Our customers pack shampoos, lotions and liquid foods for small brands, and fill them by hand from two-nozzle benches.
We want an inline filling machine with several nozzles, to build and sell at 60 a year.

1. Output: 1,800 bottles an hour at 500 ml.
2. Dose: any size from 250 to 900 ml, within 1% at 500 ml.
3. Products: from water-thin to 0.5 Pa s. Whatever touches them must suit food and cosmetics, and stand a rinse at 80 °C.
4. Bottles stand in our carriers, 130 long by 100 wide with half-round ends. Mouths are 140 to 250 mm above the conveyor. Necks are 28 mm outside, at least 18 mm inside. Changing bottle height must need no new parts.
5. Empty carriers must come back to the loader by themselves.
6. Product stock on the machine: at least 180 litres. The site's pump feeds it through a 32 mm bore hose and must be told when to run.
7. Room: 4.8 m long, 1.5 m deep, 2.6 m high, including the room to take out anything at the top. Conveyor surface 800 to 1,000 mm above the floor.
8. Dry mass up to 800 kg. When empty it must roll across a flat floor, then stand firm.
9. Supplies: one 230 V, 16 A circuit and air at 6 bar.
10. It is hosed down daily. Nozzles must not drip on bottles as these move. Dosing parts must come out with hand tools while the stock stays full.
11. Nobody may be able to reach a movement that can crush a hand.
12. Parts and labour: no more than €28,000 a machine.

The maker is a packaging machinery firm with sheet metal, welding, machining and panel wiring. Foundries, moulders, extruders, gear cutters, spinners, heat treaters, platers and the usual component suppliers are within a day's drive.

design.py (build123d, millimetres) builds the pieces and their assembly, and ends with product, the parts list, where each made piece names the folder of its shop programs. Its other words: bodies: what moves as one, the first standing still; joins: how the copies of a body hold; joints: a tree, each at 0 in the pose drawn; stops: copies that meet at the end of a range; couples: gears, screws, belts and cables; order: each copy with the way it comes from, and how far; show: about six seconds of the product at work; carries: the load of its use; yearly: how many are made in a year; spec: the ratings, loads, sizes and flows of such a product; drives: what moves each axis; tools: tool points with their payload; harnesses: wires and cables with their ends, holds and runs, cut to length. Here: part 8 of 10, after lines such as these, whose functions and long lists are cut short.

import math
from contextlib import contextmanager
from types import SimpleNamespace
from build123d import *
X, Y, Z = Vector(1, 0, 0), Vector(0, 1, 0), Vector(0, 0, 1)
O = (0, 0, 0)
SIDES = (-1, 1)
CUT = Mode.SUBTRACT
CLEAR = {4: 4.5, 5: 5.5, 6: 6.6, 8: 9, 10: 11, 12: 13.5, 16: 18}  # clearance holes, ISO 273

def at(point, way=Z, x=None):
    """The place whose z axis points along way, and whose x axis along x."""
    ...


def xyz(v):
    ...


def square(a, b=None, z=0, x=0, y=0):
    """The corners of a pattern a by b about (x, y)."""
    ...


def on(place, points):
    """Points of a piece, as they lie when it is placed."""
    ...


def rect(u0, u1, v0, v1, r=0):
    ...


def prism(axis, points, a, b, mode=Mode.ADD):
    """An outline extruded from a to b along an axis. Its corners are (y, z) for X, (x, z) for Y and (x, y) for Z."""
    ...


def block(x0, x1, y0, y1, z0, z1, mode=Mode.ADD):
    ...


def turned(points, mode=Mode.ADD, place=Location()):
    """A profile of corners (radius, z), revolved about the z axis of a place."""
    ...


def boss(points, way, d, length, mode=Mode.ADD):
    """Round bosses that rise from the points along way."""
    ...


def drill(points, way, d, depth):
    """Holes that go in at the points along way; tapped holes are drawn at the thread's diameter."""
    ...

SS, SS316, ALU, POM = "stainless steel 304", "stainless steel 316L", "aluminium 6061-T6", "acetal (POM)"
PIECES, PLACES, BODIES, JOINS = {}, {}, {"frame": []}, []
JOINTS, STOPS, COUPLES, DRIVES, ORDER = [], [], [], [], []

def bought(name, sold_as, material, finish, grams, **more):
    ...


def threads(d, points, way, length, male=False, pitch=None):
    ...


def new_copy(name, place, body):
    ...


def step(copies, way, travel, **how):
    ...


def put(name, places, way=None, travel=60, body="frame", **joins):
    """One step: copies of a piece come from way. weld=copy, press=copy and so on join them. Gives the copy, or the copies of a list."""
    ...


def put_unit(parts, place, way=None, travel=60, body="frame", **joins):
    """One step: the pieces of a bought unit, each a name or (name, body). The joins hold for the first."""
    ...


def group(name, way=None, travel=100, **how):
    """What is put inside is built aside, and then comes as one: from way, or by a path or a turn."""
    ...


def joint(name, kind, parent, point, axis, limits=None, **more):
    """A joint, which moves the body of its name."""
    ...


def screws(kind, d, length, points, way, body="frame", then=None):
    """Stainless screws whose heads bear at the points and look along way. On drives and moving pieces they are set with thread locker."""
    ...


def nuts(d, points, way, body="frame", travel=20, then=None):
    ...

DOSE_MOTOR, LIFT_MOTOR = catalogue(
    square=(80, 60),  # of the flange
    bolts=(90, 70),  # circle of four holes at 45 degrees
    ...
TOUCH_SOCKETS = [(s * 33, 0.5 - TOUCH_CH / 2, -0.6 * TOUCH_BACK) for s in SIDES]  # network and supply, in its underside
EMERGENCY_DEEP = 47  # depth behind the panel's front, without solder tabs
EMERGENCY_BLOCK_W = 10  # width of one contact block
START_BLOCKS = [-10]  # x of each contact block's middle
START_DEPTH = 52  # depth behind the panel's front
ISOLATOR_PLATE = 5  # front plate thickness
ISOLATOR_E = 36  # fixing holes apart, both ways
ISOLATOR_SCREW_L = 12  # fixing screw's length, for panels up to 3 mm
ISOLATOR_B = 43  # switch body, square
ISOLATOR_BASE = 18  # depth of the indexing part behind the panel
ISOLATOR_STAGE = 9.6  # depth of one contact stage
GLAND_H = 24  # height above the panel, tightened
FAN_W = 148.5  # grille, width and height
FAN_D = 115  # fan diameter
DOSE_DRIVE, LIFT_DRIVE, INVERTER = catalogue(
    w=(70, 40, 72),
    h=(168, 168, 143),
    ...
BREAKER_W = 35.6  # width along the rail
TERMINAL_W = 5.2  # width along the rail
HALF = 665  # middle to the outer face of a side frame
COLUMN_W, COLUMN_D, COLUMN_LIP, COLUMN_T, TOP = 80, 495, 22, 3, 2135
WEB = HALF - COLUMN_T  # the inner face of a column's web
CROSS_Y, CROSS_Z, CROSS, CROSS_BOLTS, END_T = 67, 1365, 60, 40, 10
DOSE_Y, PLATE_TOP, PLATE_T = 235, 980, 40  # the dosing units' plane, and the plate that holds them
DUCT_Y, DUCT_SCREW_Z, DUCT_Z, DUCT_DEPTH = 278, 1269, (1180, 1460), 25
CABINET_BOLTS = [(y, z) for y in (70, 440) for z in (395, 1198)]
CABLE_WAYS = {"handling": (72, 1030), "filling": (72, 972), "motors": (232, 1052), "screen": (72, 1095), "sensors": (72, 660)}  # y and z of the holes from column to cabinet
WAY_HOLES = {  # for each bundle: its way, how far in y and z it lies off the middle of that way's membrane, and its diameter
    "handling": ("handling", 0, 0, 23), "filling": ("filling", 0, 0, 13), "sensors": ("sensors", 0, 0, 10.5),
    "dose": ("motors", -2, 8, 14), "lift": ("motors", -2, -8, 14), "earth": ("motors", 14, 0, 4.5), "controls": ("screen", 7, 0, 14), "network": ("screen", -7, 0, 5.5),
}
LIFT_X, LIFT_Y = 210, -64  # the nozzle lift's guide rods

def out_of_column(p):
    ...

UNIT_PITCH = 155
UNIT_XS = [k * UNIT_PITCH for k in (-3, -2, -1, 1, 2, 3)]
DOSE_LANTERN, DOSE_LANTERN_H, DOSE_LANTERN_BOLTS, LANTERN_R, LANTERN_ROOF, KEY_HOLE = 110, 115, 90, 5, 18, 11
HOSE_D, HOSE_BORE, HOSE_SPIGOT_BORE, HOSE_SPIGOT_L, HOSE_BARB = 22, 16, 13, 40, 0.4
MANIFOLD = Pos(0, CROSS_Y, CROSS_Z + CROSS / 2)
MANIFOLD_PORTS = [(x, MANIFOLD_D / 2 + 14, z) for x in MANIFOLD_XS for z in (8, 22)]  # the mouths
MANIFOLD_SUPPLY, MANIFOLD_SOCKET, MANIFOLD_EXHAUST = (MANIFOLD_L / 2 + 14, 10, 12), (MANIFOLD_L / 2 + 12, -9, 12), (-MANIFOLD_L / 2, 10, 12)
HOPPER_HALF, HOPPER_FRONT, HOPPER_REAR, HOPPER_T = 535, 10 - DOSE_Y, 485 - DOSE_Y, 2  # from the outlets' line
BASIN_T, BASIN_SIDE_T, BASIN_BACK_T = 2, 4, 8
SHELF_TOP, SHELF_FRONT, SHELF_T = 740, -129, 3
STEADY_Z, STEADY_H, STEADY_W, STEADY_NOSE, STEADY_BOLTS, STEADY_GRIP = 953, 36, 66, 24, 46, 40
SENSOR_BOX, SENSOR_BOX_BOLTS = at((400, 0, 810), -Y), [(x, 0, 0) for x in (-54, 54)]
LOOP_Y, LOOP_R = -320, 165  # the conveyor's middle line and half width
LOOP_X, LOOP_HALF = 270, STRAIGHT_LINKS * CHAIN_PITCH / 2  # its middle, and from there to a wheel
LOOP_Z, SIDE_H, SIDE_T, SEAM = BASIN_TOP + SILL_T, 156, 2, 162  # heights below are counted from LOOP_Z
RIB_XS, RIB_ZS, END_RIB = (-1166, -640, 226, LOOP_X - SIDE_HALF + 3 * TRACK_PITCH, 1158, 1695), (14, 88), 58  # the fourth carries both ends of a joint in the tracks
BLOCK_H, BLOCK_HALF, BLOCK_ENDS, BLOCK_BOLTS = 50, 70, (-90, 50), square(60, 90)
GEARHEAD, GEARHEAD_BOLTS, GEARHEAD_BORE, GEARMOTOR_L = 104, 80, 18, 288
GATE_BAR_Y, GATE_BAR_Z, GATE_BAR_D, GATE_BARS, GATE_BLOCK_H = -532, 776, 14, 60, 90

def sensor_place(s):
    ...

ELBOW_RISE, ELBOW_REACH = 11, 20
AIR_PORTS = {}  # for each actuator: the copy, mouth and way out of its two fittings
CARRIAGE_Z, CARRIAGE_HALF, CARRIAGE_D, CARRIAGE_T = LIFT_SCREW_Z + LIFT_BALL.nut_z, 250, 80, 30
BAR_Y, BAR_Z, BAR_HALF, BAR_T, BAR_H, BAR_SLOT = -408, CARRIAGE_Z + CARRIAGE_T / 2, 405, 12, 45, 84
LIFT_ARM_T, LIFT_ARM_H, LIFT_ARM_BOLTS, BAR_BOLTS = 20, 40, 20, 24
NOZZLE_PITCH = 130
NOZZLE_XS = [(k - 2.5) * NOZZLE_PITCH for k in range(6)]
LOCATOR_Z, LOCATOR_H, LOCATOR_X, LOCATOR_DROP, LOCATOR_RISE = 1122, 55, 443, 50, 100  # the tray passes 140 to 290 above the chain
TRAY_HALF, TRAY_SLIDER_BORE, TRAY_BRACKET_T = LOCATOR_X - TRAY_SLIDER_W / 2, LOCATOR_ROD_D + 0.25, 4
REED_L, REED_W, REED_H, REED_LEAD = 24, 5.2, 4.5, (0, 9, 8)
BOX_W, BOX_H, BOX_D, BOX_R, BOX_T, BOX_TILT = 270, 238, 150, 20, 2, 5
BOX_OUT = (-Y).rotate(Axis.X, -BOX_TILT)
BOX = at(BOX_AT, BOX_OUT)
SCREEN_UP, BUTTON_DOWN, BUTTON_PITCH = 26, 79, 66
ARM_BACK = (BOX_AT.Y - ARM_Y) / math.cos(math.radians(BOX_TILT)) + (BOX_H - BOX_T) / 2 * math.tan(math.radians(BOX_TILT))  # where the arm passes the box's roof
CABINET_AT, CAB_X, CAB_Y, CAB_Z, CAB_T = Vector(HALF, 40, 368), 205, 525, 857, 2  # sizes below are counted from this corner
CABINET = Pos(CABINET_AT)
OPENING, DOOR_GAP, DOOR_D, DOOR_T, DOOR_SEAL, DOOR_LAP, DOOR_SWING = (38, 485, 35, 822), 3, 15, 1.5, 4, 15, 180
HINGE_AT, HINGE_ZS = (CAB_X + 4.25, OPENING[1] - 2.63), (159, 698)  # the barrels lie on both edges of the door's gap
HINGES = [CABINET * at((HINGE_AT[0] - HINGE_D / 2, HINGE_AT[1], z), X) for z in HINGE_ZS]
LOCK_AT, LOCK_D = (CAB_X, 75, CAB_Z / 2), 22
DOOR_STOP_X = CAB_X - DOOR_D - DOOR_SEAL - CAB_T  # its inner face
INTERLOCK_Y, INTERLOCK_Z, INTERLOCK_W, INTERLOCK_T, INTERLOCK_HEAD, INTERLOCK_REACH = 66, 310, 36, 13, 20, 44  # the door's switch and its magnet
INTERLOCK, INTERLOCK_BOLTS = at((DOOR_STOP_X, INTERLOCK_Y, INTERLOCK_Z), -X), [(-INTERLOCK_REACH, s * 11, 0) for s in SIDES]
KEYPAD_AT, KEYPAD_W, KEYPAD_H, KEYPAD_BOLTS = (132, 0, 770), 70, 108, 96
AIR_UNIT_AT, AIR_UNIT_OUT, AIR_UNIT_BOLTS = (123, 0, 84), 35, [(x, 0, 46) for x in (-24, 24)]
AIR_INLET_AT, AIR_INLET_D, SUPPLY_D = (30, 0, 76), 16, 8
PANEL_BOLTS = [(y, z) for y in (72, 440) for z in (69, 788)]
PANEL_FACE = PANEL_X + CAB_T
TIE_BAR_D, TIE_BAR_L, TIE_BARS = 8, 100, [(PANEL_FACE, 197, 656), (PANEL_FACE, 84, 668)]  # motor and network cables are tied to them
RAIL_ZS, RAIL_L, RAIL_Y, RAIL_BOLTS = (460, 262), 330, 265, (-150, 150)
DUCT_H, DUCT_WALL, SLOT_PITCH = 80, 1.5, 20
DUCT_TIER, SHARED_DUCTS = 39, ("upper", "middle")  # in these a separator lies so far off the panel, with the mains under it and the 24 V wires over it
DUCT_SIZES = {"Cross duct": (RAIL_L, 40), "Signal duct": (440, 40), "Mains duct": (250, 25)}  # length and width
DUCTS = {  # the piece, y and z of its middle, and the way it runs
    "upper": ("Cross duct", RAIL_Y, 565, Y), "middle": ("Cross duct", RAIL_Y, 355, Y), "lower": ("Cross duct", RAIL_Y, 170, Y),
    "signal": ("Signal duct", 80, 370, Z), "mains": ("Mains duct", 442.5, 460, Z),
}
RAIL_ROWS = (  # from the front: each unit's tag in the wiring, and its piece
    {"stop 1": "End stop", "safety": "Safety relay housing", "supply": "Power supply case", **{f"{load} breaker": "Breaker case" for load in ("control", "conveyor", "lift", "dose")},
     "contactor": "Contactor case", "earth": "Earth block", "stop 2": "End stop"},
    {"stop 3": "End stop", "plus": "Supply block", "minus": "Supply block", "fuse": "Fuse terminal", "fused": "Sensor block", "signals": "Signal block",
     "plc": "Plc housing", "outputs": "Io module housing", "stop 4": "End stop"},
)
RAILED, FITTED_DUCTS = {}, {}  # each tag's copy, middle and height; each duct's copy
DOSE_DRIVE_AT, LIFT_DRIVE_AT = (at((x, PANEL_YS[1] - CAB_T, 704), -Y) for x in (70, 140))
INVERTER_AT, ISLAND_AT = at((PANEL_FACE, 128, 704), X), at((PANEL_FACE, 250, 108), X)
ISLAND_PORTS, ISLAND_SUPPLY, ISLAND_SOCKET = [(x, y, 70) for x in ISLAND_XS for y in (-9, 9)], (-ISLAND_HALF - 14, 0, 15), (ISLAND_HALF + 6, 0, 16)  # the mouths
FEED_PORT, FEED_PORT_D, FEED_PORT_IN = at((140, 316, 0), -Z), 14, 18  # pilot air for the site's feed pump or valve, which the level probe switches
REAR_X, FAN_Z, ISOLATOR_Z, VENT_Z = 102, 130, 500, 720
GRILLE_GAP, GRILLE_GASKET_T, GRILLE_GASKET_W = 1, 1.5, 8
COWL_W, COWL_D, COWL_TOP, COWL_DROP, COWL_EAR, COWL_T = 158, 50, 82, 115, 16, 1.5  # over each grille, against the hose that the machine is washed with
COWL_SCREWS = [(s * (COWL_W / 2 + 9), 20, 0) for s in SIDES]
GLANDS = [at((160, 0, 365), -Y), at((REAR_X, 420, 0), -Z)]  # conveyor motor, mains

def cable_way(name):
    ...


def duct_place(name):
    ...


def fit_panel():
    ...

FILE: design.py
def fit_cabinet():
    inside = CABINET * Pos(DOOR_STOP_X + CAB_T, 0)
    rear = lambda z: CABINET * at((REAR_X, CAB_Y, z), Y, -X)
    to_the_door = lambda p: [(0, (CABINET_AT.Y + CAB_Y / 2 - p.Y) / 3, (CABINET_AT.Z + CAB_Z / 2 - p.Z) / 3)]
    with group("cabinet", X):  # TIG welded
        shell = put("Cabinet shell", CABINET)
        with group("door stop", -X, CAB_X):
            stop = put("Door stop", inside, weld=shell)
            fit_earth_studs(stop)
        with group("cabinet back", -X):
            back = put("Cabinet back", CABINET, weld=shell)
            fit_earth_studs(back)
        put("Panel pillar", [CABINET * at((CAB_T, y, z), X) for y, z in PANEL_BOLTS], X, CAB_X + 10, weld=back)
        put("Hinge lower half", HINGES, X, weld=shell)
        put("Door seal", inside, X, glue=stop)
    screws("Cap screw", 8, 16, [(WEB, y, z) for y, z in CABINET_BOLTS], -X, then=out_of_column)
    nuts(8, [(HALF + CAB_T, y, z) for y, z in CABINET_BOLTS], X, then=to_the_door)
    for name in CABLE_WAYS:
        put(f"{name.title()} membrane", at(cable_way(name) + X * CAB_T, X), X, 20, press=back)
    keypad, air = CABINET * at(KEYPAD_AT, -Y), CABINET * Pos(AIR_UNIT_AT)
    put("Inverter keypad", keypad, -Y)
    screws("Button screw", 4, 10, on(keypad, [(0, s * KEYPAD_BOLTS / 2, 3) for s in SIDES]), -Y)
    nuts(4, on(keypad, [(0, s * KEYPAD_BOLTS / 2, -CAB_T) for s in SIDES]), Y, then=to_the_door)
    regulator, _, gauge, _ = put_unit(["Air regulator", "Filter bowl", "Air gauge", "Dump sleeve"], air * Pos(0, -AIR_UNIT_OUT), -Y)
    JOINS.append([gauge, regulator, "press"])  # it comes screwed in
    screws("Button screw", 5, 12, on(air * Pos(0, -2), AIR_UNIT_BOLTS), -Y)
    nuts(5, on(air * Pos(0, CAB_T), AIR_UNIT_BOLTS), Y)
    put("Inlet grommet", CABINET * at(AIR_INLET_AT, -Y), -Y, 20)
    put("Feed port", CABINET * FEED_PORT, -Z, 30)
    put("Feed port nut", (CABINET * FEED_PORT).position + Z * CAB_T, Z, 65)
    put("Isolator body", rear(ISOLATOR_Z), -Y)
    switch = put_unit(["Isolator plate", ("Isolator knob", "main switch")], rear(ISOLATOR_Z), Y)
    screws("Button screw", 4, ISOLATOR_SCREW_L, on(rear(ISOLATOR_Z), square(ISOLATOR_E, z=ISOLATOR_PLATE - 2.5)), Y)
    joint("main switch", "hinge", "frame", rear(ISOLATOR_Z).position, -Y, (0, 60), holds_by=switch)
    for place in GLANDS:
        put_unit(["Gland body", "Gland insert"], CABINET * place, place.z_axis.direction, 20)
        put("Gland locknut", CABINET * place, -place.z_axis.direction, 65)
    stick_mounts(shell)
    stick_mounts(back, then=to_the_door)
    fit_panel()
    interlock = CABINET * INTERLOCK
    step([new_copy("Door switch", interlock, "frame")], None, 0, path=[[-INTERLOCK_T, 0, 0], [0, 100, 0], [100, 0, 0]])
    screws("Button screw", 4, 16, on(interlock * Pos(0, 0, INTERLOCK_T), INTERLOCK_BOLTS), -X, then=to_the_door)
    for name, z in (("Fan", FAN_Z), ("Vent", VENT_Z)):
        put("Grille gasket", rear(z), Y, 20, glue=shell)
        grille = put(f"{name} grille", rear(z) * Pos(0, 0, GRILLE_GAP), Y, 90, snap=shell)
        put("Filter mat", rear(z) * Pos(0, 0, GRILLE_GAP), -Z, FAN_W, press=grille)  # it lies squeezed behind the louvres
        put("Vent cowl", rear(z), Y)
        screws("Button screw", 4, 6, on(rear(z) * Pos(0, 0, COWL_T), COWL_SCREWS), Y)


def fit_duct_separators():
    for name in SHARED_DUCTS:
        put("Duct separator", CABINET * duct_place(name), X, DUCT_H, snap=FITTED_DUCTS[name])


def fit_duct_lids():
    """Each is led in from a little nearer the middle of the doorway, past the door's switch."""
    for name, duct in FITTED_DUCTS.items():
        piece, y, *_ = DUCTS[name]
        lid = new_copy(f"{piece} lid", CABINET * duct_place(name), "frame")
        step([lid], None, 0, path=[[60, 0, 0], [10, (CAB_Y / 2 - y) / 4, 0], [60, 0, 0]])
        JOINS.append([lid, duct, "snap"])
        stick_mounts(lid)


def fit_door():
    put("Hinge ring", HINGES, Z, 30)
    lock, pin = CABINET * at(LOCK_AT, X), CABINET_AT + Vector(*HINGE_AT, HINGE_ZS[0])
    with group("door", turn={"at": list(pin), "axis": [0, 0, 1], "angle": 120}, path=[[0, 0, 25], [100, 0, 0]]):
        door = put("Cabinet door", CABINET, body="door")
        put("Hinge upper half", HINGES, X, 20, "door", weld=door)
        fit_earth_studs(door, body="door")
        put("Door magnet", CABINET * at((CAB_X - DOOR_T, INTERLOCK_Y, INTERLOCK_Z), -X), -X, 20, "door", glue=door)
        housing = put("Lock housing", lock, X, 30, "door")
        put("Lock nut", lock, -X, 30, "door")
        cam = put("Lock cam", lock * Rot(0, 0, -90), -X, 40, "door lock")  # a quarter turn brings it behind the door stop
    joint("door", "hinge", "frame", pin, Z, (0, DOOR_SWING), lifts_off=True, holds_by="hand")
    joint("door lock", "hinge", "door", lock.position, X, (0, 90), holds_by=[housing, cam])


# ======================================================================== hoses, air lines and cables
# Mains, 230 V 50 Hz 11 A from a 16 A circuit: gland, main switch, then the control breaker for the 24 V 5 A supply and the fan, and the contactor with one breaker for each drive.
# Dose motor 750 W, lift motor 400 W: each from its servo drive by 6x0.75 screened, with the brake's pair, and by 4x0.25 screened for its absolute encoder.
# Conveyor gear motor 200 W: from the inverter by 4x1.5 screened. Patch cables join touch screen, PLC and servo drives, and the inverter to its keypad.
# Emergency button: two channels to the safety relay, which stops the drives in two ways: one contact drops the contactor, the other the safe-torque-off inputs of all three and the valves' 24 V.
# The button shares a 10x0.5 through the arm with start, stop and the screen's supply.
# Door switch: its two contacts lie in those two channels, so the drives and valves are off while the cabinet is open.
# Bottle sensors and the reed switches of comb and tray: 3x0.25 to the sensor box, and on by 6x0.34 to the PLC. Level probe: 3x0.25. The dose's home and limit switches: 2x0.25 each. A 1 A fuse guards their 24 V.
# Valve island, from the output module by a D-sub 15: nozzle plugs, entry gate, exit gate, left comb, right comb and tray by two tubes 6x4 each, the heads' manifold and the feed port by one; air at 6 bar.
# Heads' manifold, from six outputs of the PLC by 7x0.25: two tubes 6x4 to each rotary valve. The island vents it when the safety relay drops.
# Earth: cabinet, door, frame, conveyor and screen box each have a stud.
HARNESSES, STUCK = [], {}
TUBE, DARK_TUBE, SUPPLY_TUBE = ({"kind": f"{colour} PU hose {d}x{d - 2}", "d": d} for d, colour in ((6, "blue"), (6, "black"), (SUPPLY_D, "blue")))
PRODUCT_HOSE = {"kind": f"clear reinforced silicone hose {HOSE_D}x{HOSE_BORE}", "d": HOSE_D}
SENSOR_CABLE = {"kind": "3x0.25 grey cable", "d": 4.3}
MOUNT_H, LINK_ARCH, PLUG_L = 6, 14, {"M12 4": 40, "M12 8": 40, "Micro-Fit 2x2": 8, "ferrule": 5, "ring M6": 11, "RJ45": 22, "D-sub 15": 34}
LID_X = PANEL_FACE + DUCT_H + DUCT_WALL
MOUNTS = {  # tie mounts: the copy that each sticks on, where, the way it faces and the way the bundle runs
    "handling": ("Cabinet shell-1", CABINET_AT + (135, CAB_T, 520), Y, Z),
    "handling bend": ("Cabinet shell-1", CABINET_AT + (98, CAB_T, 620), Y, Z - X),
    "filling": ("Cabinet shell-1", CABINET_AT + (80, CAB_T, 505), Y, Z),
    "beam": ("Cross beam-1", (215, CROSS_Y, CROSS_Z + CROSS / 2), Z, X),
    "beam end": ("Cross beam-1", (550, CROSS_Y + 12, CROSS_Z + CROSS / 2), Z, X),
    "beam back": ("Cross beam-1", (432, CROSS_Y + CROSS / 2, CROSS_Z - 5), Y, X + 2 * Z),
    "plate": ("Cylinder plate-1", (1.5 * UNIT_PITCH, DOSE_Y - 52, PLATE_TOP), Z, X),
    "plate end": ("Cylinder plate-1", (540, DOSE_Y - 42, PLATE_TOP), Z, 4 * X + Y),
    "lantern": ("Dose lantern-1", (DOSE_LANTERN / 2, DOSE_Y + 34, PLATE_TOP + DOSE_LANTERN_H - 18), X, 2 * Y + Z),
    "splash": ("Splash wall-1", (500, BASIN_T, 700), Y, X + Z),
    "roof": ("Lift shelf-1", (450, -108, SHELF_TOP), Z, X),
    "tray air": ("Tray bracket-1", (21, -165, LOCATOR_Z - LOCATOR_H / 2), Z, Y),
    "side": ("Rear side plate-1", (555, LOOP_Y + LOOP_R, 822), Y, Z),
    "rear wall": ("Cabinet shell-1", CABINET_AT + (REAR_X + 40, CAB_Y - CAB_T, 340), -Y, Z),
    "back wall": ("Cabinet back-1", CABINET_AT + (CAB_T, 32, 205), X, Z),
    "sensors": ("Splash wall-1", (500, BASIN_T, 795), Y, X),
    "switches": ("Splash wall-1", (140, BASIN_T, 760), Y, X),
    "splash middle": ("Splash wall-1", (260, BASIN_T, 760), Y, X),
    "splash right": ("Splash wall-1", (380, BASIN_T, 760), Y, X),
    "limit": ("Splash wall-1", (68, BASIN_T, 805), Y, Z),
    "tray bracket": ("Tray bracket-1", (0, -195, LOCATOR_Z - LOCATOR_H / 2 - TRAY_BRACKET_T), -Z, X + Y),
    "steady": ("Rod steady-2", (LIFT_X, LIFT_Y - STEADY_NOSE, STEADY_Z), -Y, X),
    "column web": ("Right column-1", (WEB, 135, 1447), -X, 2 * Y + Z),
    "column top": ("Right column-1", (WEB, 212, 1502), -X, Y + Z),
    "hopper": ("Hopper end-2", (HOPPER_HALF, DUCT_Y + 20, 2088), X, Z),
    "hopper middle": ("Hopper end-2", (HOPPER_HALF, DUCT_Y + 20, 1940), X, Z),
    "hopper low": ("Hopper end-2", (HOPPER_HALF, DUCT_Y + 20, 1792), X, Z),
    "column": ("Right column-1", (WEB, DUCT_Y, DUCT_Z[1] + 20), -X, Z),
    "column low": ("Right column-1", (WEB, DUCT_Y, DUCT_Z[0] - 16), -X, Z),
    "signal lid": ("Signal duct lid-1", CABINET_AT + (LID_X, DUCTS["signal"][1], 560), X, Z),
    "middle lid": ("Cross duct lid-2", CABINET_AT + (LID_X, 266, DUCTS["middle"][2]), X, Y),
    "upper lid": ("Cross duct lid-1", CABINET_AT + (LID_X, 200, DUCTS["upper"][2]), X, Z),
    **{f"side {k}": ("Rear side plate-1", (x, LOOP_Y + LOOP_R, 750), Y, X) for k, x in enumerate((1880, 1580, 1280, 980))},
}
STUD_M, STUD_L, STUD_COLLAR, RING_T, EARTHED = 6, 16, 3, 0.8, {}
EARTH_STUDS = {  # the copy that each is welded to, where, the way it stands and the way its wire leaves
    "cabinet": ("Cabinet back-1", CABINET_AT + (CAB_T, 490, 280), X, Z),
    "door frame": ("Door stop-1", CABINET_AT + (DOOR_STOP_X, 500, 570), -X, -Y - Z),
    "door": ("Cabinet door-1", CABINET_AT + (CAB_X - DOOR_T, 440, 330), -X, Z),
    "frame": ("Right column-1", Vector(WEB, 360, 1075), -X, -Y),
    "column front": ("Right column-1", Vector(HALF - COLUMN_W / 2, 0, 800), -Y, -Z),
    "conveyor": ("Rear side plate-1", Vector(HALF, LOOP_Y + LOOP_R, 800), Y, -Z),
    "screen box": ("Box band-1", *on(BOX, [(BOX_W / 2 - BOX_T, -50, -100)]), -X, BOX.y_axis.direction),
}
EDGE_CLIP = at((HALF - COLUMN_W + COLUMN_T / 2, COLUMN_LIP, 738), Y)  # leads the sensors' cables round the right column's lip
SENSOR_SOCKETS = [(x, 0, 28) for x in (-33, -11, 11, 33)]

bought("Tie mount", "self-adhesive cable tie mount 25 x 25", "PA6", "white plastic", 2)
bought("Edge clip", "edge clip with cable tie bridge, for sheet of 1 to 3 mm", "PA6", "black plastic", 2)
bought("Earth stud", "weld-on earth stud M6 x 16 with contact collar 14", SS, "stainless steel", 7, threads=threads(STUD_M, [(0, 0, STUD_COLLAR)], Z, STUD_L, True))
bought("Sensor box", "sensor distribution box IP67, 4 x M12 sockets, cable at the back", "PBT", "black plastic", 150)


def make_tie_mount():
    """The bundle lies along y."""
    with BuildPart() as mount:
        prism("Z", rect(-12.5, 12.5, -12.5, 12.5, 2), 0, 2)
        block(-4, 4, -6, 6, 2, MOUNT_H)
        block(-4, 4, -3, 3, 2, MOUNT_H - 1.5, CUT)
    return mount.part


def make_edge_clip():
    """Origin: the middle of the sheet's edge, which runs along y."""
    with BuildPart() as clip:
        prism("Y", rect(-4, 4, -10, MOUNT_H, 1), -7, 7)
        block(-COLUMN_T / 2, COLUMN_T / 2, -7, 7, -10, 0, CUT)
        block(-4, 4, -3, 3, 2, MOUNT_H - 1.5, CUT)
    return clip.part


def make_earth_stud():
    top = STUD_COLLAR + STUD_L
    with BuildPart() as stud:
        turned([(0, 0), (7, 0), (7, STUD_COLLAR), (STUD_M / 2, STUD_COLLAR), (STUD_M / 2, top - 0.6), (STUD_M / 2 - 0.6, top), (0, top)])
    return stud.part


def fit_earth_studs(*owners, body="frame"):
    """The nut presses the wire's ring onto the collar."""
    for name, (owner, point, way, out) in EARTH_STUDS.items():
        if owner in owners:
            stud = put("Earth stud", at(point, way), way, 70, body, weld=owner)
            nuts(STUD_M, [point + way * (STUD_COLLAR + RING_T)], way, body, 70)
            EARTHED[name] = line_end(stud, point + way * STUD_COLLAR, out.normalized(), "ring M6", row=xyz(way), fitted_in_place=True)


def make_sensor_box():
    with BuildPart() as box:
        prism("Z", rect(-62, 62, -15, 15, 5), 0, 18)
        boss(SENSOR_SOCKETS, -Z, 15, 10)
        drill(SENSOR_SOCKETS, -Z, 12, 8)
        boss(SENSOR_SOCKETS, -Z, 8, 8)
        drill(SENSOR_BOX_BOLTS, Z, CLEAR[4], 18)
    return box.part


def fit_sensor_box():
    put("Sensor box", SENSOR_BOX, -Y)
    screws("Cap screw", 4, 25, on(SENSOR_BOX * Pos(0, 0, 18), SENSOR_BOX_BOLTS), -Y)
    nuts(4, on(SENSOR_BOX * Pos(0, 0, -BASIN_T), SENSOR_BOX_BOLTS), Y, then=lambda p: [(390 - p.X, 0, 0)])


def fit_edge_clip():
    clip = new_copy("Edge clip", EDGE_CLIP, "frame")
    step([clip], None, 0, path=[[0, COLUMN_LIP, 0], [-COLUMN_W, 0, 0]])
    JOINS.append([clip, "Right column-1", "clamp"])


def stick_mounts(*owners, then=None):
    for name, (owner, point, way, along) in MOUNTS.items():
        if owner in owners:
            STUCK[name] = new_copy("Tie mount", at(point, way, along.cross(way)), next(body for body, members in BODIES.items() if owner in members))
            lifted = way * (70 if "Cabinet" in owner or "column" in owner else 20)
            step([STUCK[name]], None, 0, path=[xyz(move) for move in (lifted, *(then(point) if then else []))])
            JOINS.append([STUCK[name], owner, "glue"])


def line_end(copy, point, out, by="fitting", **more):
    return {"on": copy, "by": by, "at": xyz(point), "out": xyz(out), **more}


def hold(point, along, tie=None):
    """A cable tie on a copy, or a loose breakout."""
    return {"at": xyz(point), "along": xyz(Vector(along).normalized()), **({"tie": tie} if tie else {})}


def tied(bundle, *names, **more):
    """The holds of a bundle of that diameter on tie mounts."""
    return {name: {**hold(Vector(point) + way * (MOUNT_H + bundle / 2), along, STUCK[name]), **more} for name, (_, point, way, along) in MOUNTS.items() if name in names}


def on_tie_bar(k, reach, side, bundle, along):
    """The hold of a bundle on that side of a tie bar, so far off the panel."""
    return hold(CABINET_AT + TIE_BARS[k - 1] + X * reach + side * (TIE_BAR_D + bundle) / 2, along, f"Tie bar-{k}")

def beside(holds):
    """The holds of a second bundle, in front of the first on the same mounts."""
    return {key: {**tie, "at": xyz(Vector(*tie["at"]) - Y * 10)} for key, tie in holds.items()}


def through_wall(bundle):
    """The hold of a bundle in its membrane."""
    way, y, z, _ = WAY_HOLES[bundle]
    return {"by": f"{way.title()} membrane-1", **hold(cable_way(way) + (0, y, z), X)}


def cut_length(first, way, last, dressed):
    """Along a smooth curve through the points; dressed wires go straight from point to point, and round the corners."""
    behind = lambda node: Vector(*node["at"]) + Vector(*node.get("out", O)) * PLUG_L.get(node.get("by"), 0)
    points = [behind(first), *[Vector(*p) for p in way], behind(last)]
    chords = [b - a for a, b in zip(points, points[1:])]
    if dressed:
        turns = [min(math.radians(a.get_angle(b)), math.pi / 2) for a, b in zip(chords, chords[1:])]
        straight = sum(chord.length for chord in chords)
        return max(straight - sum(DRESSED_R * (2 * math.tan(turn / 2) - turn) for turn in turns), 0.95 * straight - DRESSED_R / 2)
    leaves = lambda node, chord: Vector(*node["out"]) if "out" in node else Vector(*node["along"]) * math.copysign(1, chord.dot(Vector(*node["along"])))
    return Edge.make_spline(points, [leaves(first, chords[0]), -leaves(last, -chords[-1])], scale=False).length


def harness(name, ends, holds, runs, lines, dressed=(), singles=()):
    """Laid after the last step. A run is (end or hold, points that the fitter leads it through, end or hold). lines: hoses and cables; singles: wires."""
    cut, nodes = [], {**ends, **holds}
    for k, (first, *way, last) in enumerate([*runs, *dressed]):
        via = [first, math.ceil(cut_length(nodes[first], way, nodes[last], k >= len(runs)) - 0.01), *map(xyz, way), last]
        cut.append({"via": via, "dressed": True} if k >= len(runs) else {"via": via, "cover": "ties"} if len(lines) > 1 and not singles and first in holds and last in holds else via)
    HARNESSES.append({"name": name, "after": ORDER[-1]["put"][-1], "ends": ends, "holds": holds, "runs": cut, "wires": list(singles), "cables": [{**kind, "from": a, "to": b} for a, b, kind in lines]})


def hose(name, kind, a, b, *way):
    harness(name, {"a": a, "b": b}, {}, [("a", *way, "b")], [("a", "b", kind)])


def lay_product_hoses():
    """Each hangs in a loop that takes up the lift's stroke: the inner two under the carriage, the next two under its arms, the outer two beside them."""
    loops = ([(152, 45, 1392), (148, 10, 1240), (138, -95, 1112), (100, -250, 1128)], [(308, 40, 1420), (300, -40, 1290), (285, -130, 1180), (225, -270, 1158)],
             [(452, 50, 1425), (425, -40, 1290), (395, -140, 1180), (350, -265, 1150)])
    for k, (x, loop) in enumerate(zip(UNIT_XS, loops[::-1] + loops), 1):
        spigots = [(n, PLACES["Hose spigot"][n - 1]) for n in (k, k + len(UNIT_XS))]
        way = [(math.copysign(aside, x), y, z) for aside, y, z in loop]
        hose(f"Product hose {k}", PRODUCT_HOSE, *[line_end(f"Hose spigot-{n}", *on(place, [(0, 0, HOSE_SPIGOT_L)]), place.z_axis.direction) for n, place in spigots], *way)


def air_harness(name, first_valve, loads, holds, runs):
    """Two tubes from each valve of the island to its load: (name, its two ports, the hold that they leave, points on the way)."""
    ends, lines, mouths = {}, [], on(CABINET * ISLAND_AT, ISLAND_PORTS[2 * first_valve:])
    for load, ports, fork, *way in loads:
        for side, port in zip("AB", ports):
            near, far = f"{load} out {side}", f"{load} {side}"
            ends.update({near: line_end("Valve island-1", mouths.pop(0), X), far: line_end(*port, **({"after": port[0]} if "comb" in load else {}))})  # the combs' tubes go in on the bench
            runs = [*runs, (near, "island"), (fork, *way, far)]
            lines.append((near, far, TUBE))
    harness(name, ends, holds, runs, lines)


def lay_valve_air(s):
    """Two tubes from the manifold to each rotary valve on one side; those that go further are tied under the elbows that they pass."""
    mouths, ends, lines = on(MANIFOLD, MANIFOLD_PORTS), {}, []
    holds, runs, last = {"gather": hold((s * 30, 190, 1410), Y), "fork": hold((s * 48, 280, 1430), (s, 2, 1))}, [("gather", "fork")], "fork"
    for k, onward in zip((4, 5, 6) if s > 0 else (3, 2, 1), (15, 12, 0)):
        for side, (near, far) in enumerate((f"out {k}{port}", f"valve {k}{port}") for port in "AB"):
            ends.update({near: line_end("Head manifold-1", mouths[2 * (k - 1) + side], Y), far: line_end(*AIR_PORTS[f"valve {k}"][side])})
            runs += [(near, "gather"), (last, far)]
            lines.append((near, far, DARK_TUBE))
        if onward:
            elbow, mouth, out = AIR_PORTS[f"valve {k}"][0]
            holds[f"under {k}"] = hold(mouth - out * 7 - Z * (6.5 + onward / 2), X, elbow)
            runs.append((last, last := f"under {k}"))
    harness(f"{'Right' if s > 0 else 'Left'} valve air", ends, holds, runs, lines)


def lay_air():
    onward = lambda copy, mouth, out: line_end(copy, mouth - out * 2 * ELBOW_REACH, -out)
    harness("Air supply", {"a": line_end("Air regulator-1", CABINET_AT + Vector(AIR_UNIT_AT) - (40, AIR_UNIT_OUT, 0), -X), "b": line_end("Valve island-1", *on(CABINET * ISLAND_AT, [ISLAND_SUPPLY]), -Y, after="Valve island-1")},
            {"wall": {"by": "Inlet grommet-1", **hold(CABINET_AT + Vector(AIR_INLET_AT) + Y * CAB_T / 2, Y)}}, [("a", (720, 5, 450), (702, 14, 446), "wall"), ("wall", "b")], [("a", "b", SUPPLY_TUBE)])
    hose("Feed air", TUBE, line_end("Valve island-1", *on(CABINET * ISLAND_AT, ISLAND_PORTS[-2:-1]), X), line_end("Feed port-1", *on(CABINET * FEED_PORT, [(0, 0, -FEED_PORT_IN)]), Z))
    for side, kind in enumerate((DARK_TUBE, TUBE)):
        for k in range(1, len(NOZZLE_XS)):
            port = AIR_PORTS[f"plug {k}"][side]
            hose(f"Plug link {k}{'AB'[side]}", kind, onward(*AIR_PORTS[f"plug {k + 1}"][side]), line_end(*port), port[1] + (NOZZLE_PITCH / 2 - ELBOW_REACH, 0, LINK_ARCH))
    for s in SIDES:
        lay_valve_air(s)
    air_harness("Filling air", 0, [("plugs", AIR_PORTS["plug 6"], "arm", (320, -315, 1245), (385, -370, 1295)), ("valves", [("Head manifold-1", *on(MANIFOLD, [MANIFOLD_SUPPLY]), X)], "beam")],
                {"island": hold((795, 215, 570), Z), "wall": through_wall("filling"), **tied(13, "filling", after=STUCK["filling"]), **tied(13, "beam end"), **tied(12, "beam back"), **tied(6, "beam"), "arm": hold((CARRIAGE_HALF + LIFT_ARM_T + 6, -220, BAR_Z), Y, "Lift arm-2")},
                [("island", (800, 130, 720), (790, 80, 790), "filling"), ("filling", (725, 66, 945), "wall"), ("wall", (628, 100, 1005), (640, 135, 1150), (635, 125, 1350), "beam end"),
                 ("beam end", "beam"), ("beam end", (480, 104, 1412), "beam back"), ("beam back", (385, 100, 1250), (365, 10, 1165), (320, -110, 1190), "arm")])
    air_harness("Handling air", 2, [("entry gate", AIR_PORTS["entry gate"], "entry"), ("exit gate", AIR_PORTS["exit gate"], "loop"), ("left comb", AIR_PORTS["left comb"], "left"), ("right comb", AIR_PORTS["right comb"], "right"),
                                    ("tray", AIR_PORTS["tray"], "tray air")],
                {"island": hold((812, 290, 576), Z), "wall": through_wall("handling"), **tied(23, "handling", "handling bend", "side"), **tied(12, "roof", "tray air"), "rib": hold((RIB_XS[2], -420, LOOP_Z - 6), Y, "Conveyor rib-3"),
                 "bar": hold((35, GATE_BAR_Y + 17, GATE_BAR_Z + GATE_BARS / 2), (-1, 0, 3), "Gate bar-2"), "loop": hold((280, -560, 885), (0, -1, 2)),
                 "entry": hold((-290, -603, 978), X), "left": hold((-368, -568, 1035), X), "right": hold((368, -568, 1035), X)},
                [("island", (822, 180, 750), "handling"), ("handling", "handling bend"), ("handling bend", "wall"), ("wall", (575, 45, 1022), (555, -35, 965), (555, -110, 900), "side"),
                 ("side", (525, -120, 765), "roof"), ("roof", (300, -132, 765), (160, -135, 790), (105, -130, 900), (115, -112, 1040), (62, -108, 1102), "tray air"),
                 ("side", (555, -142, 720), (490, -215, 630), (280, -300, 670), "rib"),
                 ("rib", (180, -478, 680), (95, -505, 710), "bar"), ("rib", (265, -478, 678), (330, -505, 725), (295, -512, 810), "loop"),
                 ("bar", (8, -552, 920), (-70, -585, 972), "entry"), ("bar", (14, -558, 928), (-65, -575, 990), (-230, -570, 1015), "left"), ("bar", (32, -548, 930), (105, -565, 995), "right")])


def lay_sensor_cables():
    sockets = [line_end("Sensor box-1", p, -Y, "M12 4", keyed="numbered sleeves") for p in on(SENSOR_BOX, SENSOR_SOCKETS)]
    entry, leave = (line_end(f"Bottle sensor-{k}", *on(sensor_place(s), [(0, 0, -36)]), -Y, "lead") for k, s in enumerate(SIDES, 1))
    tray, comb = (line_end(f"Reed switch-{k}", *on(place, [REED_LEAD]), place.z_axis.direction, "lead") for k, place in enumerate(PLACES["Reed switch"], 1))
    posts = [hold(sensor_place(s).position - (0, 8.5, 112), Z, f"Sensor post-{k}") for k, s in enumerate(SIDES, 1)]
    bar = lambda x: hold((x, GATE_BAR_Y + 6.7, GATE_BAR_Z + GATE_BARS / 2 + 6.7), X, "Gate bar-2")
    under = lambda x: [(x, -330, 650), (x, -165, 680), (x, -138, 755), "b"]
    for name, sensor, socket, holds, runs in (
        ("Tray", tray, sockets[0], tied(4.3, "tray bracket", "steady"),
         [("a", (-54, -266, 1110), (-42, -235, 1084), "tray bracket"), ("tray bracket", (36, -150, 1055), (45, -122, 965), (110, -105, 915), "steady"), ("steady", (295, -115, 900), (350, -125, 830), "b")]),
        ("Entry", entry, sockets[1], {"post": posts[0], "left": bar(-300), "right": bar(200)},
         [("a", (-582, -622, 1040), "post"), ("post", (-575, -580, 905), (-535, -520, 845), (-460, -507, 815), (-365, -510, 812), "left"), ("left", (-50, -522, 810), "right"), ("right", (275, -505, 785), (330, -498, 700), *under(385))]),
        ("Comb", comb, sockets[2], {}, [("a", (500, -592, 1045), (533, -582, 920), (558, -556, 830), (560, -515, 744), (545, -488, 670), (490, -425, 635), *under(410))]),
        ("Exit", leave, sockets[3], {"post": posts[1]}, [("a", (608, -622, 1040), "post"), ("post", (606, -580, 905), (600, -560, 830), (575, -508, 730), (555, -470, 680), *under(440))]),
    ):
        cores = [["+24V", "1", "1", "brown", 0.1], ["0V", "3", "3", "blue", 0.1], ["TRAY_IN" if sensor is tray else name.upper(), "4", "4", "black", 0.1]]
        harness(f"{name} sensor cable", {"a": sensor, "b": socket}, holds, runs, [("a", "b", {**SENSOR_CABLE, "cores": cores})])


def motor_cable(kind, d, motor, cores):
    return {"kind": kind, "d": d, "cores": [[net if net == "PE" else f"{motor} {net}".upper(), str(pin), str(pin), colour, amps] for pin, (net, colour, amps) in enumerate(cores, 1)]}


def lay_motor_cables():
    phases = lambda amps: [("U", "brown", amps), ("V", "black", amps), ("W", "grey", amps), ("PE", "green-yellow", 0)]
    brake, encoder = [("brake+", "red", 0.4), ("brake-", "white", 0.4)], [("5V", "red", 0.2), ("GND", "black", 0.2), ("data+", "blue", 0.02), ("data-", "white", 0.02)]
    ways = {"Dose": ({"fork": hold((53, 384, 1230), X - 2 * Z), **tied(14, "plate", "plate end", "lantern")}, [("wall", (620, 227, 1050), (580, 208, 1004), "plate end"), ("plate end", (UNIT_XS[-1], DOSE_Y - 54, PLATE_TOP + 13), "plate"),
                      ("plate", (140, 178, 1003), (82, 203, 1045), "lantern"), ("lantern", (76, 352, 1145), "fork")]),
            "Lift": ({"fork": hold((170, LIFT_Y, 570), X), **tied(14, "splash"), "bar": on_tie_bar(1, 54, Z, 14, 4 * X + Y)}, [("bar", "wall"), ("wall", (597, 185, 1040), (598, 132, 950), (580, 65, 800), "splash"), ("splash", (410, 12, 620), (320, -40, 585), "fork")])}
    sweeps = {"Dose drive power": [(722, 278, 1060), (707, 243, 1060)], "Lift drive power": [(778, 262, 1043)]}
    for name, amps, place, (side, length, cover), (wide, deep) in (("Dose", 4.8, DOSE_DRIVE_AT, (DOSE_MOTOR.square, DOSE_MOTOR.length, DOSE_MOTOR.encoder), (DOSE_DRIVE.w, DOSE_DRIVE.d)),
                                                                   ("Lift", 2.8, LIFT_DRIVE_AT, (LIFT_MOTOR.square, LIFT_MOTOR.length, LIFT_MOTOR.encoder), (LIFT_DRIVE.w, LIFT_DRIVE.d))):
        motor, ends, lines, (holds, runs) = PLACES[f"{name} motor housing"][0], {}, [], ways[name]
        for use, z, socket, plug, cable in (("power", -0.55 * length, (-0.2 * wide, -12, deep - 7), "ferrule", motor_cable("6x0.75 screened cable", 8.5, name, phases(amps) + brake)),
                                            ("encoder", 0.45 * cover - length, (0.2 * wide, -46, deep - 2), "Micro-Fit 2x2", motor_cable("4x0.25 screened cable", 5.2, name, encoder))):
            near, far = f"{name} drive {use}", f"{name} motor {use}"
            ends[near] = line_end(f"{name} drive housing-1", *on(CABINET * place, [socket]), -Y, plug, row=[0, 0, 1], fitted_in_place=True)
            ends[far] = line_end(f"{name} motor housing-1", *on(motor, [(0, 0.65 * side, z)]), motor.y_axis.direction, "lead")
            runs += [(near, *sweeps.get(near, []), "bar" if "bar" in holds else "wall"), ("fork", far)]
            lines.append((near, far, cable))
        harness(f"{name} motor cables", ends, {"wall": through_wall(name.lower()), **holds}, runs, lines)
    gland = CABINET * GLANDS[0] * Pos(0, 0, GLAND_H - 8)
    harness("Conveyor cable", {"a": line_end("Gearmotor case-1", (LOOP_X + LOOP_HALF - 190, LOOP_Y + GEARHEAD / 2 - 2, LOOP_Z - BLOCK_H - GEARHEAD / 2), Y, "lead"),
                               "b": line_end("Inverter housing-1", *on(CABINET * INVERTER_AT, [(0, 2.5 * INVERTER.hole - INVERTER.h / 2, INVERTER.d - 14)]), -Z, "ferrule", row=[0, 1, 0], fitted_in_place=True)},
            {**tied(11, "side 0", "side 1", "side 2", "side 3"), "gland": {"by": "Gland insert-1", **hold(gland.position, Y)}},
            [("a", (2020, -180, 640), (1965, -140, 725), "side 0"), ("side 0", "side 1"), ("side 1", "side 2"), ("side 2", "side 3"), ("side 3", (865, -100, 738), "gland"), ("gland", (828, 110, 790), (815, 160, 910), "b")],
            [("a", "b", motor_cable("4x1.5 screened cable", 11, "Conveyor", phases(1.2)))])


# ======================================================================== the cabinet's wiring
MAINS_LANE, SIGNAL_LANE, DRESSED_R = 30, 56, 14  # how far the two looms lie off the panel, and the radius that their wires are bent to
NETWORK = {"kind": "Cat5e green patch cable", "d": 5.5}
AXES = {"dose": (DOSE_DRIVE_AT, DOSE_DRIVE.w, DOSE_DRIVE.d, 5.4), "lift": (LIFT_DRIVE_AT, LIFT_DRIVE.w, LIFT_DRIVE.d, 3)}  # each drive's place, width, depth and mains current
VALVES = ("PLUGS", "VALVES", "ENTRY_GATE", "EXIT_GATE", "LEFT_COMB", "RIGHT_COMB", "TRAY", "FEED")
HEADS = [f"HEAD{k}" for k in range(1, len(UNIT_XS) + 1)]


def terminals(copy, point, out, row, pins, pitch, **more):
    """Ferrules, crimped once the wires are threaded, in a row of screw terminals about a point."""
    pins = pins.split()
    return line_end(copy, point, out, "ferrule", row=xyz(row), pins={pin: xyz(point + row * pitch * (k - (len(pins) - 1) / 2)) for k, pin in enumerate(pins)}, fitted_in_place=True, **more)


def railed(tag, side, pins, off_panel, pitch=TERMINAL_W, along=0):
    """Terminals in the upper (1) or lower (-1) face of a unit on a rail, which are wired on the bench; and the duct that they face."""
    copy, middle, high = RAILED[tag]
    return terminals(copy, middle + (off_panel, along, side * high / 2), side * Z, Y, pins, pitch, after=RAILED["stop 4"][0]), list(DUCTS)[(tag in RAIL_ROWS[1]) + (side < 0)]


def inverter_terminals(pins, off_panel, pitch):
    """Wired on the bench."""
    return terminals("Inverter housing-1", *on(CABINET * INVERTER_AT, [(0, 2.5 * INVERTER.hole - INVERTER.h / 2, off_panel)]), -Z, Y, pins, pitch, after="Inverter housing-1")


def loom(spine, lane, leads):
    """The breakouts and runs of a loom in an upright duct and the cross ducts. leads: for each end, the end, its duct, and points on its way there."""
    centre = lambda duct: CABINET_AT + duct_place(duct).position + X * lane
    branches = {duct: {} for duct in DUCTS}  # along each duct, what leaves it there: points on the way, and the end or breakout that they lead to
    for key, (end, duct, *way) in leads.items():
        piece, _, _, along = DUCTS[duct]
        (length, wide), last = DUCT_SIZES[piece], (way[-1] if way else Vector(*end["at"])) - centre(duct)
        most, across = (length - SLOT_PITCH) // (2 * SLOT_PITCH), along.cross(X)
        slot = max(-most, min(most, round(last.dot(along) / SLOT_PITCH))) * SLOT_PITCH
        low, high = (0, DUCT_H - 14) if duct not in SHARED_DUCTS else (0, lane) if lane < DUCT_TIER else (DUCT_TIER + 9, DUCT_H - 14)
        mouth = centre(duct) + along * slot + across * math.copysign(max(wide, 40) / 2 + 3, last.dot(across)) + X * (max(low, min(last.X + lane, high)) - lane)
        branches[duct].setdefault(slot, []).append([mouth, *way[::-1], key])
    holds, runs = {}, []

    def gather(duct, sign):
        """Joins the branches from the duct's far end; sign is the way to that end."""
        along, rest = DUCTS[duct][3], []
        for slot in sorted(branches[duct], reverse=sign > 0):
            corner, key = centre(duct) + along * slot, f"{duct} {slot:+g}"
            rest = rest + [[corner, *branch] for branch in branches[duct][slot]]
            if len(rest) > 1:
                holds[key] = hold(corner - along * sign * DRESSED_R, along)
                runs.extend((key, *branch) for branch in rest)
                rest = [[key]]
        return rest

    for duct in DUCTS:
        if duct != spine and branches[duct]:
            branches[spine].setdefault(DUCTS[duct][2] - DUCTS[spine][2], []).extend(gather(duct, math.copysign(1, RAIL_Y - DUCTS[spine][1])))
    lowest = min(branches[spine])
    (first,), corner = branches[spine].pop(lowest), centre(spine) + Z * lowest
    runs.append((*first[::-1], corner, *gather(spine, 1)[0]))
    return holds, runs


def wires(size, *rows):
    """Rows of net, colour, amps and the pins that it goes through in turn."""
    return [[net, a, b, f"{size} mm2 {colour}", amps] for net, colour, amps, *pins in rows for a, b in zip(pins, pins[1:])]


def live_pair(net, amps, *ends):
    return [(f"{pole}{net}", colour, amps, *[f"{end}.{pole}" for end in ends]) for pole, colour in (("L", "black"), ("N", "blue"))]


def cores(*rows):
    """Cores whose pins bear their net's name at both ends."""
    return [[net, net, net, colour, amps] for net, colour, amps in rows]


def stripped(point, along):
    return {"by": "strip", **hold(point, along)}


def lay_mains():
    """Behind the gland, live and neutral go straight to the isolator; the earth core takes the longer way through the ducts, and lets go last."""
    here = lambda *p: CABINET_AT + p
    switch = lambda s: terminals("Isolator body-1", here(REAR_X + s * ISOLATOR_B / 2, CAB_Y - CAB_T - ISOLATOR_BASE - ISOLATOR_STAGE / 2, ISOLATOR_Z), s * X, Z, "L N", ISOLATOR_B / 2)
    gland, loads = CABINET * GLANDS[1] * Pos(0, 0, GLAND_H - 8), {**{name: axis[3] for name, axis in AXES.items()}, "conveyor": 1.8, "control": 0.8}
    leads = {
        "mains": (stripped(here(REAR_X + 40, 512, 390), Z), "mains", here(REAR_X + 40, 512, 420), here(42, 500, 420)),
        "switch out": (switch(-1), "mains", here(42, 500, ISOLATOR_Z)),
        "contactor in": railed("contactor", 1, "L N", MAINS_LANE, 14), "contactor out": railed("contactor", -1, "L N", MAINS_LANE, 14),
        **{f"{load} {use}": railed(f"{load} breaker", side, "L N", MAINS_LANE, BREAKER_W / 2) for load in loads for use, side in (("in", -1), ("out", 1))},
        "supply": railed("supply", 1, "L N PE", MAINS_LANE, 6),
        "earth drives": railed("earth", 1, "dose lift conveyor", MAINS_LANE, 7.5, -11), "earth others": railed("earth", 1, "supply fan frame", MAINS_LANE, 7.5, 11),
        "earth in": railed("earth", -1, "mains cabinet", MAINS_LANE, 7.5, 15),
        "conveyor": (inverter_terminals("L N PE", 56, 8), "upper"),
        "fan": (terminals("Fan grille-1", here(140, 458, FAN_Z + FAN_D / 2 + 4), Z, X, "L N PE", 6), "mains", here(140, 458, 222), here(42, 458, 222), here(42, 490, 260), here(42, 490, 380)),
        "cabinet": (EARTHED["cabinet"], "mains", here(6, 490, 310), here(35, 490, 400)),
        "frame": (EARTHED["frame"], "upper", Vector(WEB - 4, 315, 1075), *[cable_way("motors") + p for p in ((-22, 50, 0), (-22, 14, 0), (42, 14, 0), (42, 14, -70))]),
    }
    for name, (place, wide, deep, _) in AXES.items():
        point, = on(CABINET * place, [(-0.2 * wide, -46, deep - 7)])
        leads[name] = (terminals(f"{name.title()} drive housing-1", point, -Y, Z, "L N PE", 6), "upper", point - Y * 35, point - (0, 35, 30), here(PANEL_FACE + MAINS_LANE, point.Y - CABINET_AT.Y - 35, 608))
    holds, dressed = loom("mains", MAINS_LANE, leads)
    harness("Mains wiring", {**{key: lead[0] for key, lead in leads.items()}, "switch in": switch(1), "site": {"by": "open", "at": xyz(gland.position - Z * 40), "out": xyz(Z)}},
            {**holds, **tied(11, "rear wall"), "gland": {"by": "Gland insert-2", **hold(gland.position, Z)}},
            [("site", "gland"), ("gland", here(REAR_X + 10, 432, 195), "rear wall"), ("rear wall", "mains")],
            [("site", "mains", {"kind": "3x2.5 rubber mains cable", "d": 11, "cores": cores(("L", "brown", 11), ("N", "blue", 11), ("PE", "green-yellow", 0))})],
            [*dressed, ("mains", here(REAR_X + 40, 512, 420), here(REAR_X + 60, 500, 460), here(REAR_X + 60, 500, ISOLATOR_Z), "switch in")],
            wires(2.5, *live_pair("", 11, "mains", "switch in"), *live_pair("1", 10.2, "switch out", "contactor in"), *live_pair("1", loads["control"], "contactor in", "control in"),
                  *live_pair("2", 10.2, "contactor out", "dose in", "lift in", "conveyor in"), ("PE", "green-yellow", 0, "mains.PE", "earth in.mains"))
            + wires(4, ("PE", "green-yellow", 0, "earth in.cabinet", "cabinet.1"), ("PE", "green-yellow", 0, "earth others.frame", "frame.1"))
            + wires(1.5, *[row for load in (*AXES, "conveyor") for row in (*live_pair(f"_{load.upper()}", loads[load], f"{load} out", load), ("PE", "green-yellow", 0, f"earth drives.{load}", f"{load}.PE"))],
                    *[row for load, amps in (("supply", 0.7), ("fan", 0.1)) for row in (*live_pair("_CONTROL", amps, "control out", load), ("PE", "green-yellow", 0, f"earth others.{load}", f"{load}.PE"))]))


def screen_box_ends():
    """The terminals inside the screen box, and the runs to them from the cable's stripped end."""
    up, back, inside = BOX.y_axis.direction, -BOX_OUT, lambda *p: on(BOX, [p])[0]
    supply = Vector(TOUCH_SOCKETS[1]) + Y * SCREEN_UP
    ends = {"box": stripped(inside(8, 40, ARM_BACK), up), "box earth": EARTHED["screen box"], "screen": terminals("Touch housing-1", inside(*supply), -up, X, "+ -", 5)}
    runs = [("box", inside(8, 10, ARM_BACK), inside(BOX_W / 2 - 6, 0, -100), "box earth"),
            ("box", inside(8, 10, ARM_BACK), inside(supply.X, -75, ARM_BACK), inside(supply.X, -75, supply.Z), "screen")]
    for key, copy, x, deep, pins in (("start", "Start blocks-1", START_BLOCKS[0] - BUTTON_PITCH, START_DEPTH, "3 4"), ("stop", "Stop blocks-1", START_BLOCKS[0], START_DEPTH, "1 2"),
                                     *[(f"emergency {k}", "Emergency contacts-1", BUTTON_PITCH + s * EMERGENCY_BLOCK_W / 2, EMERGENCY_DEEP, "1 2") for k, s in enumerate(SIDES, 1)]):
        ends[key] = terminals(copy, inside(x, -BUTTON_DOWN, -deep), back, up, pins, 28)
        runs.append(("box", inside(8, 10, ARM_BACK), inside(x, -40, -105), inside(x, -BUTTON_DOWN, -105), key))
    return ends, runs
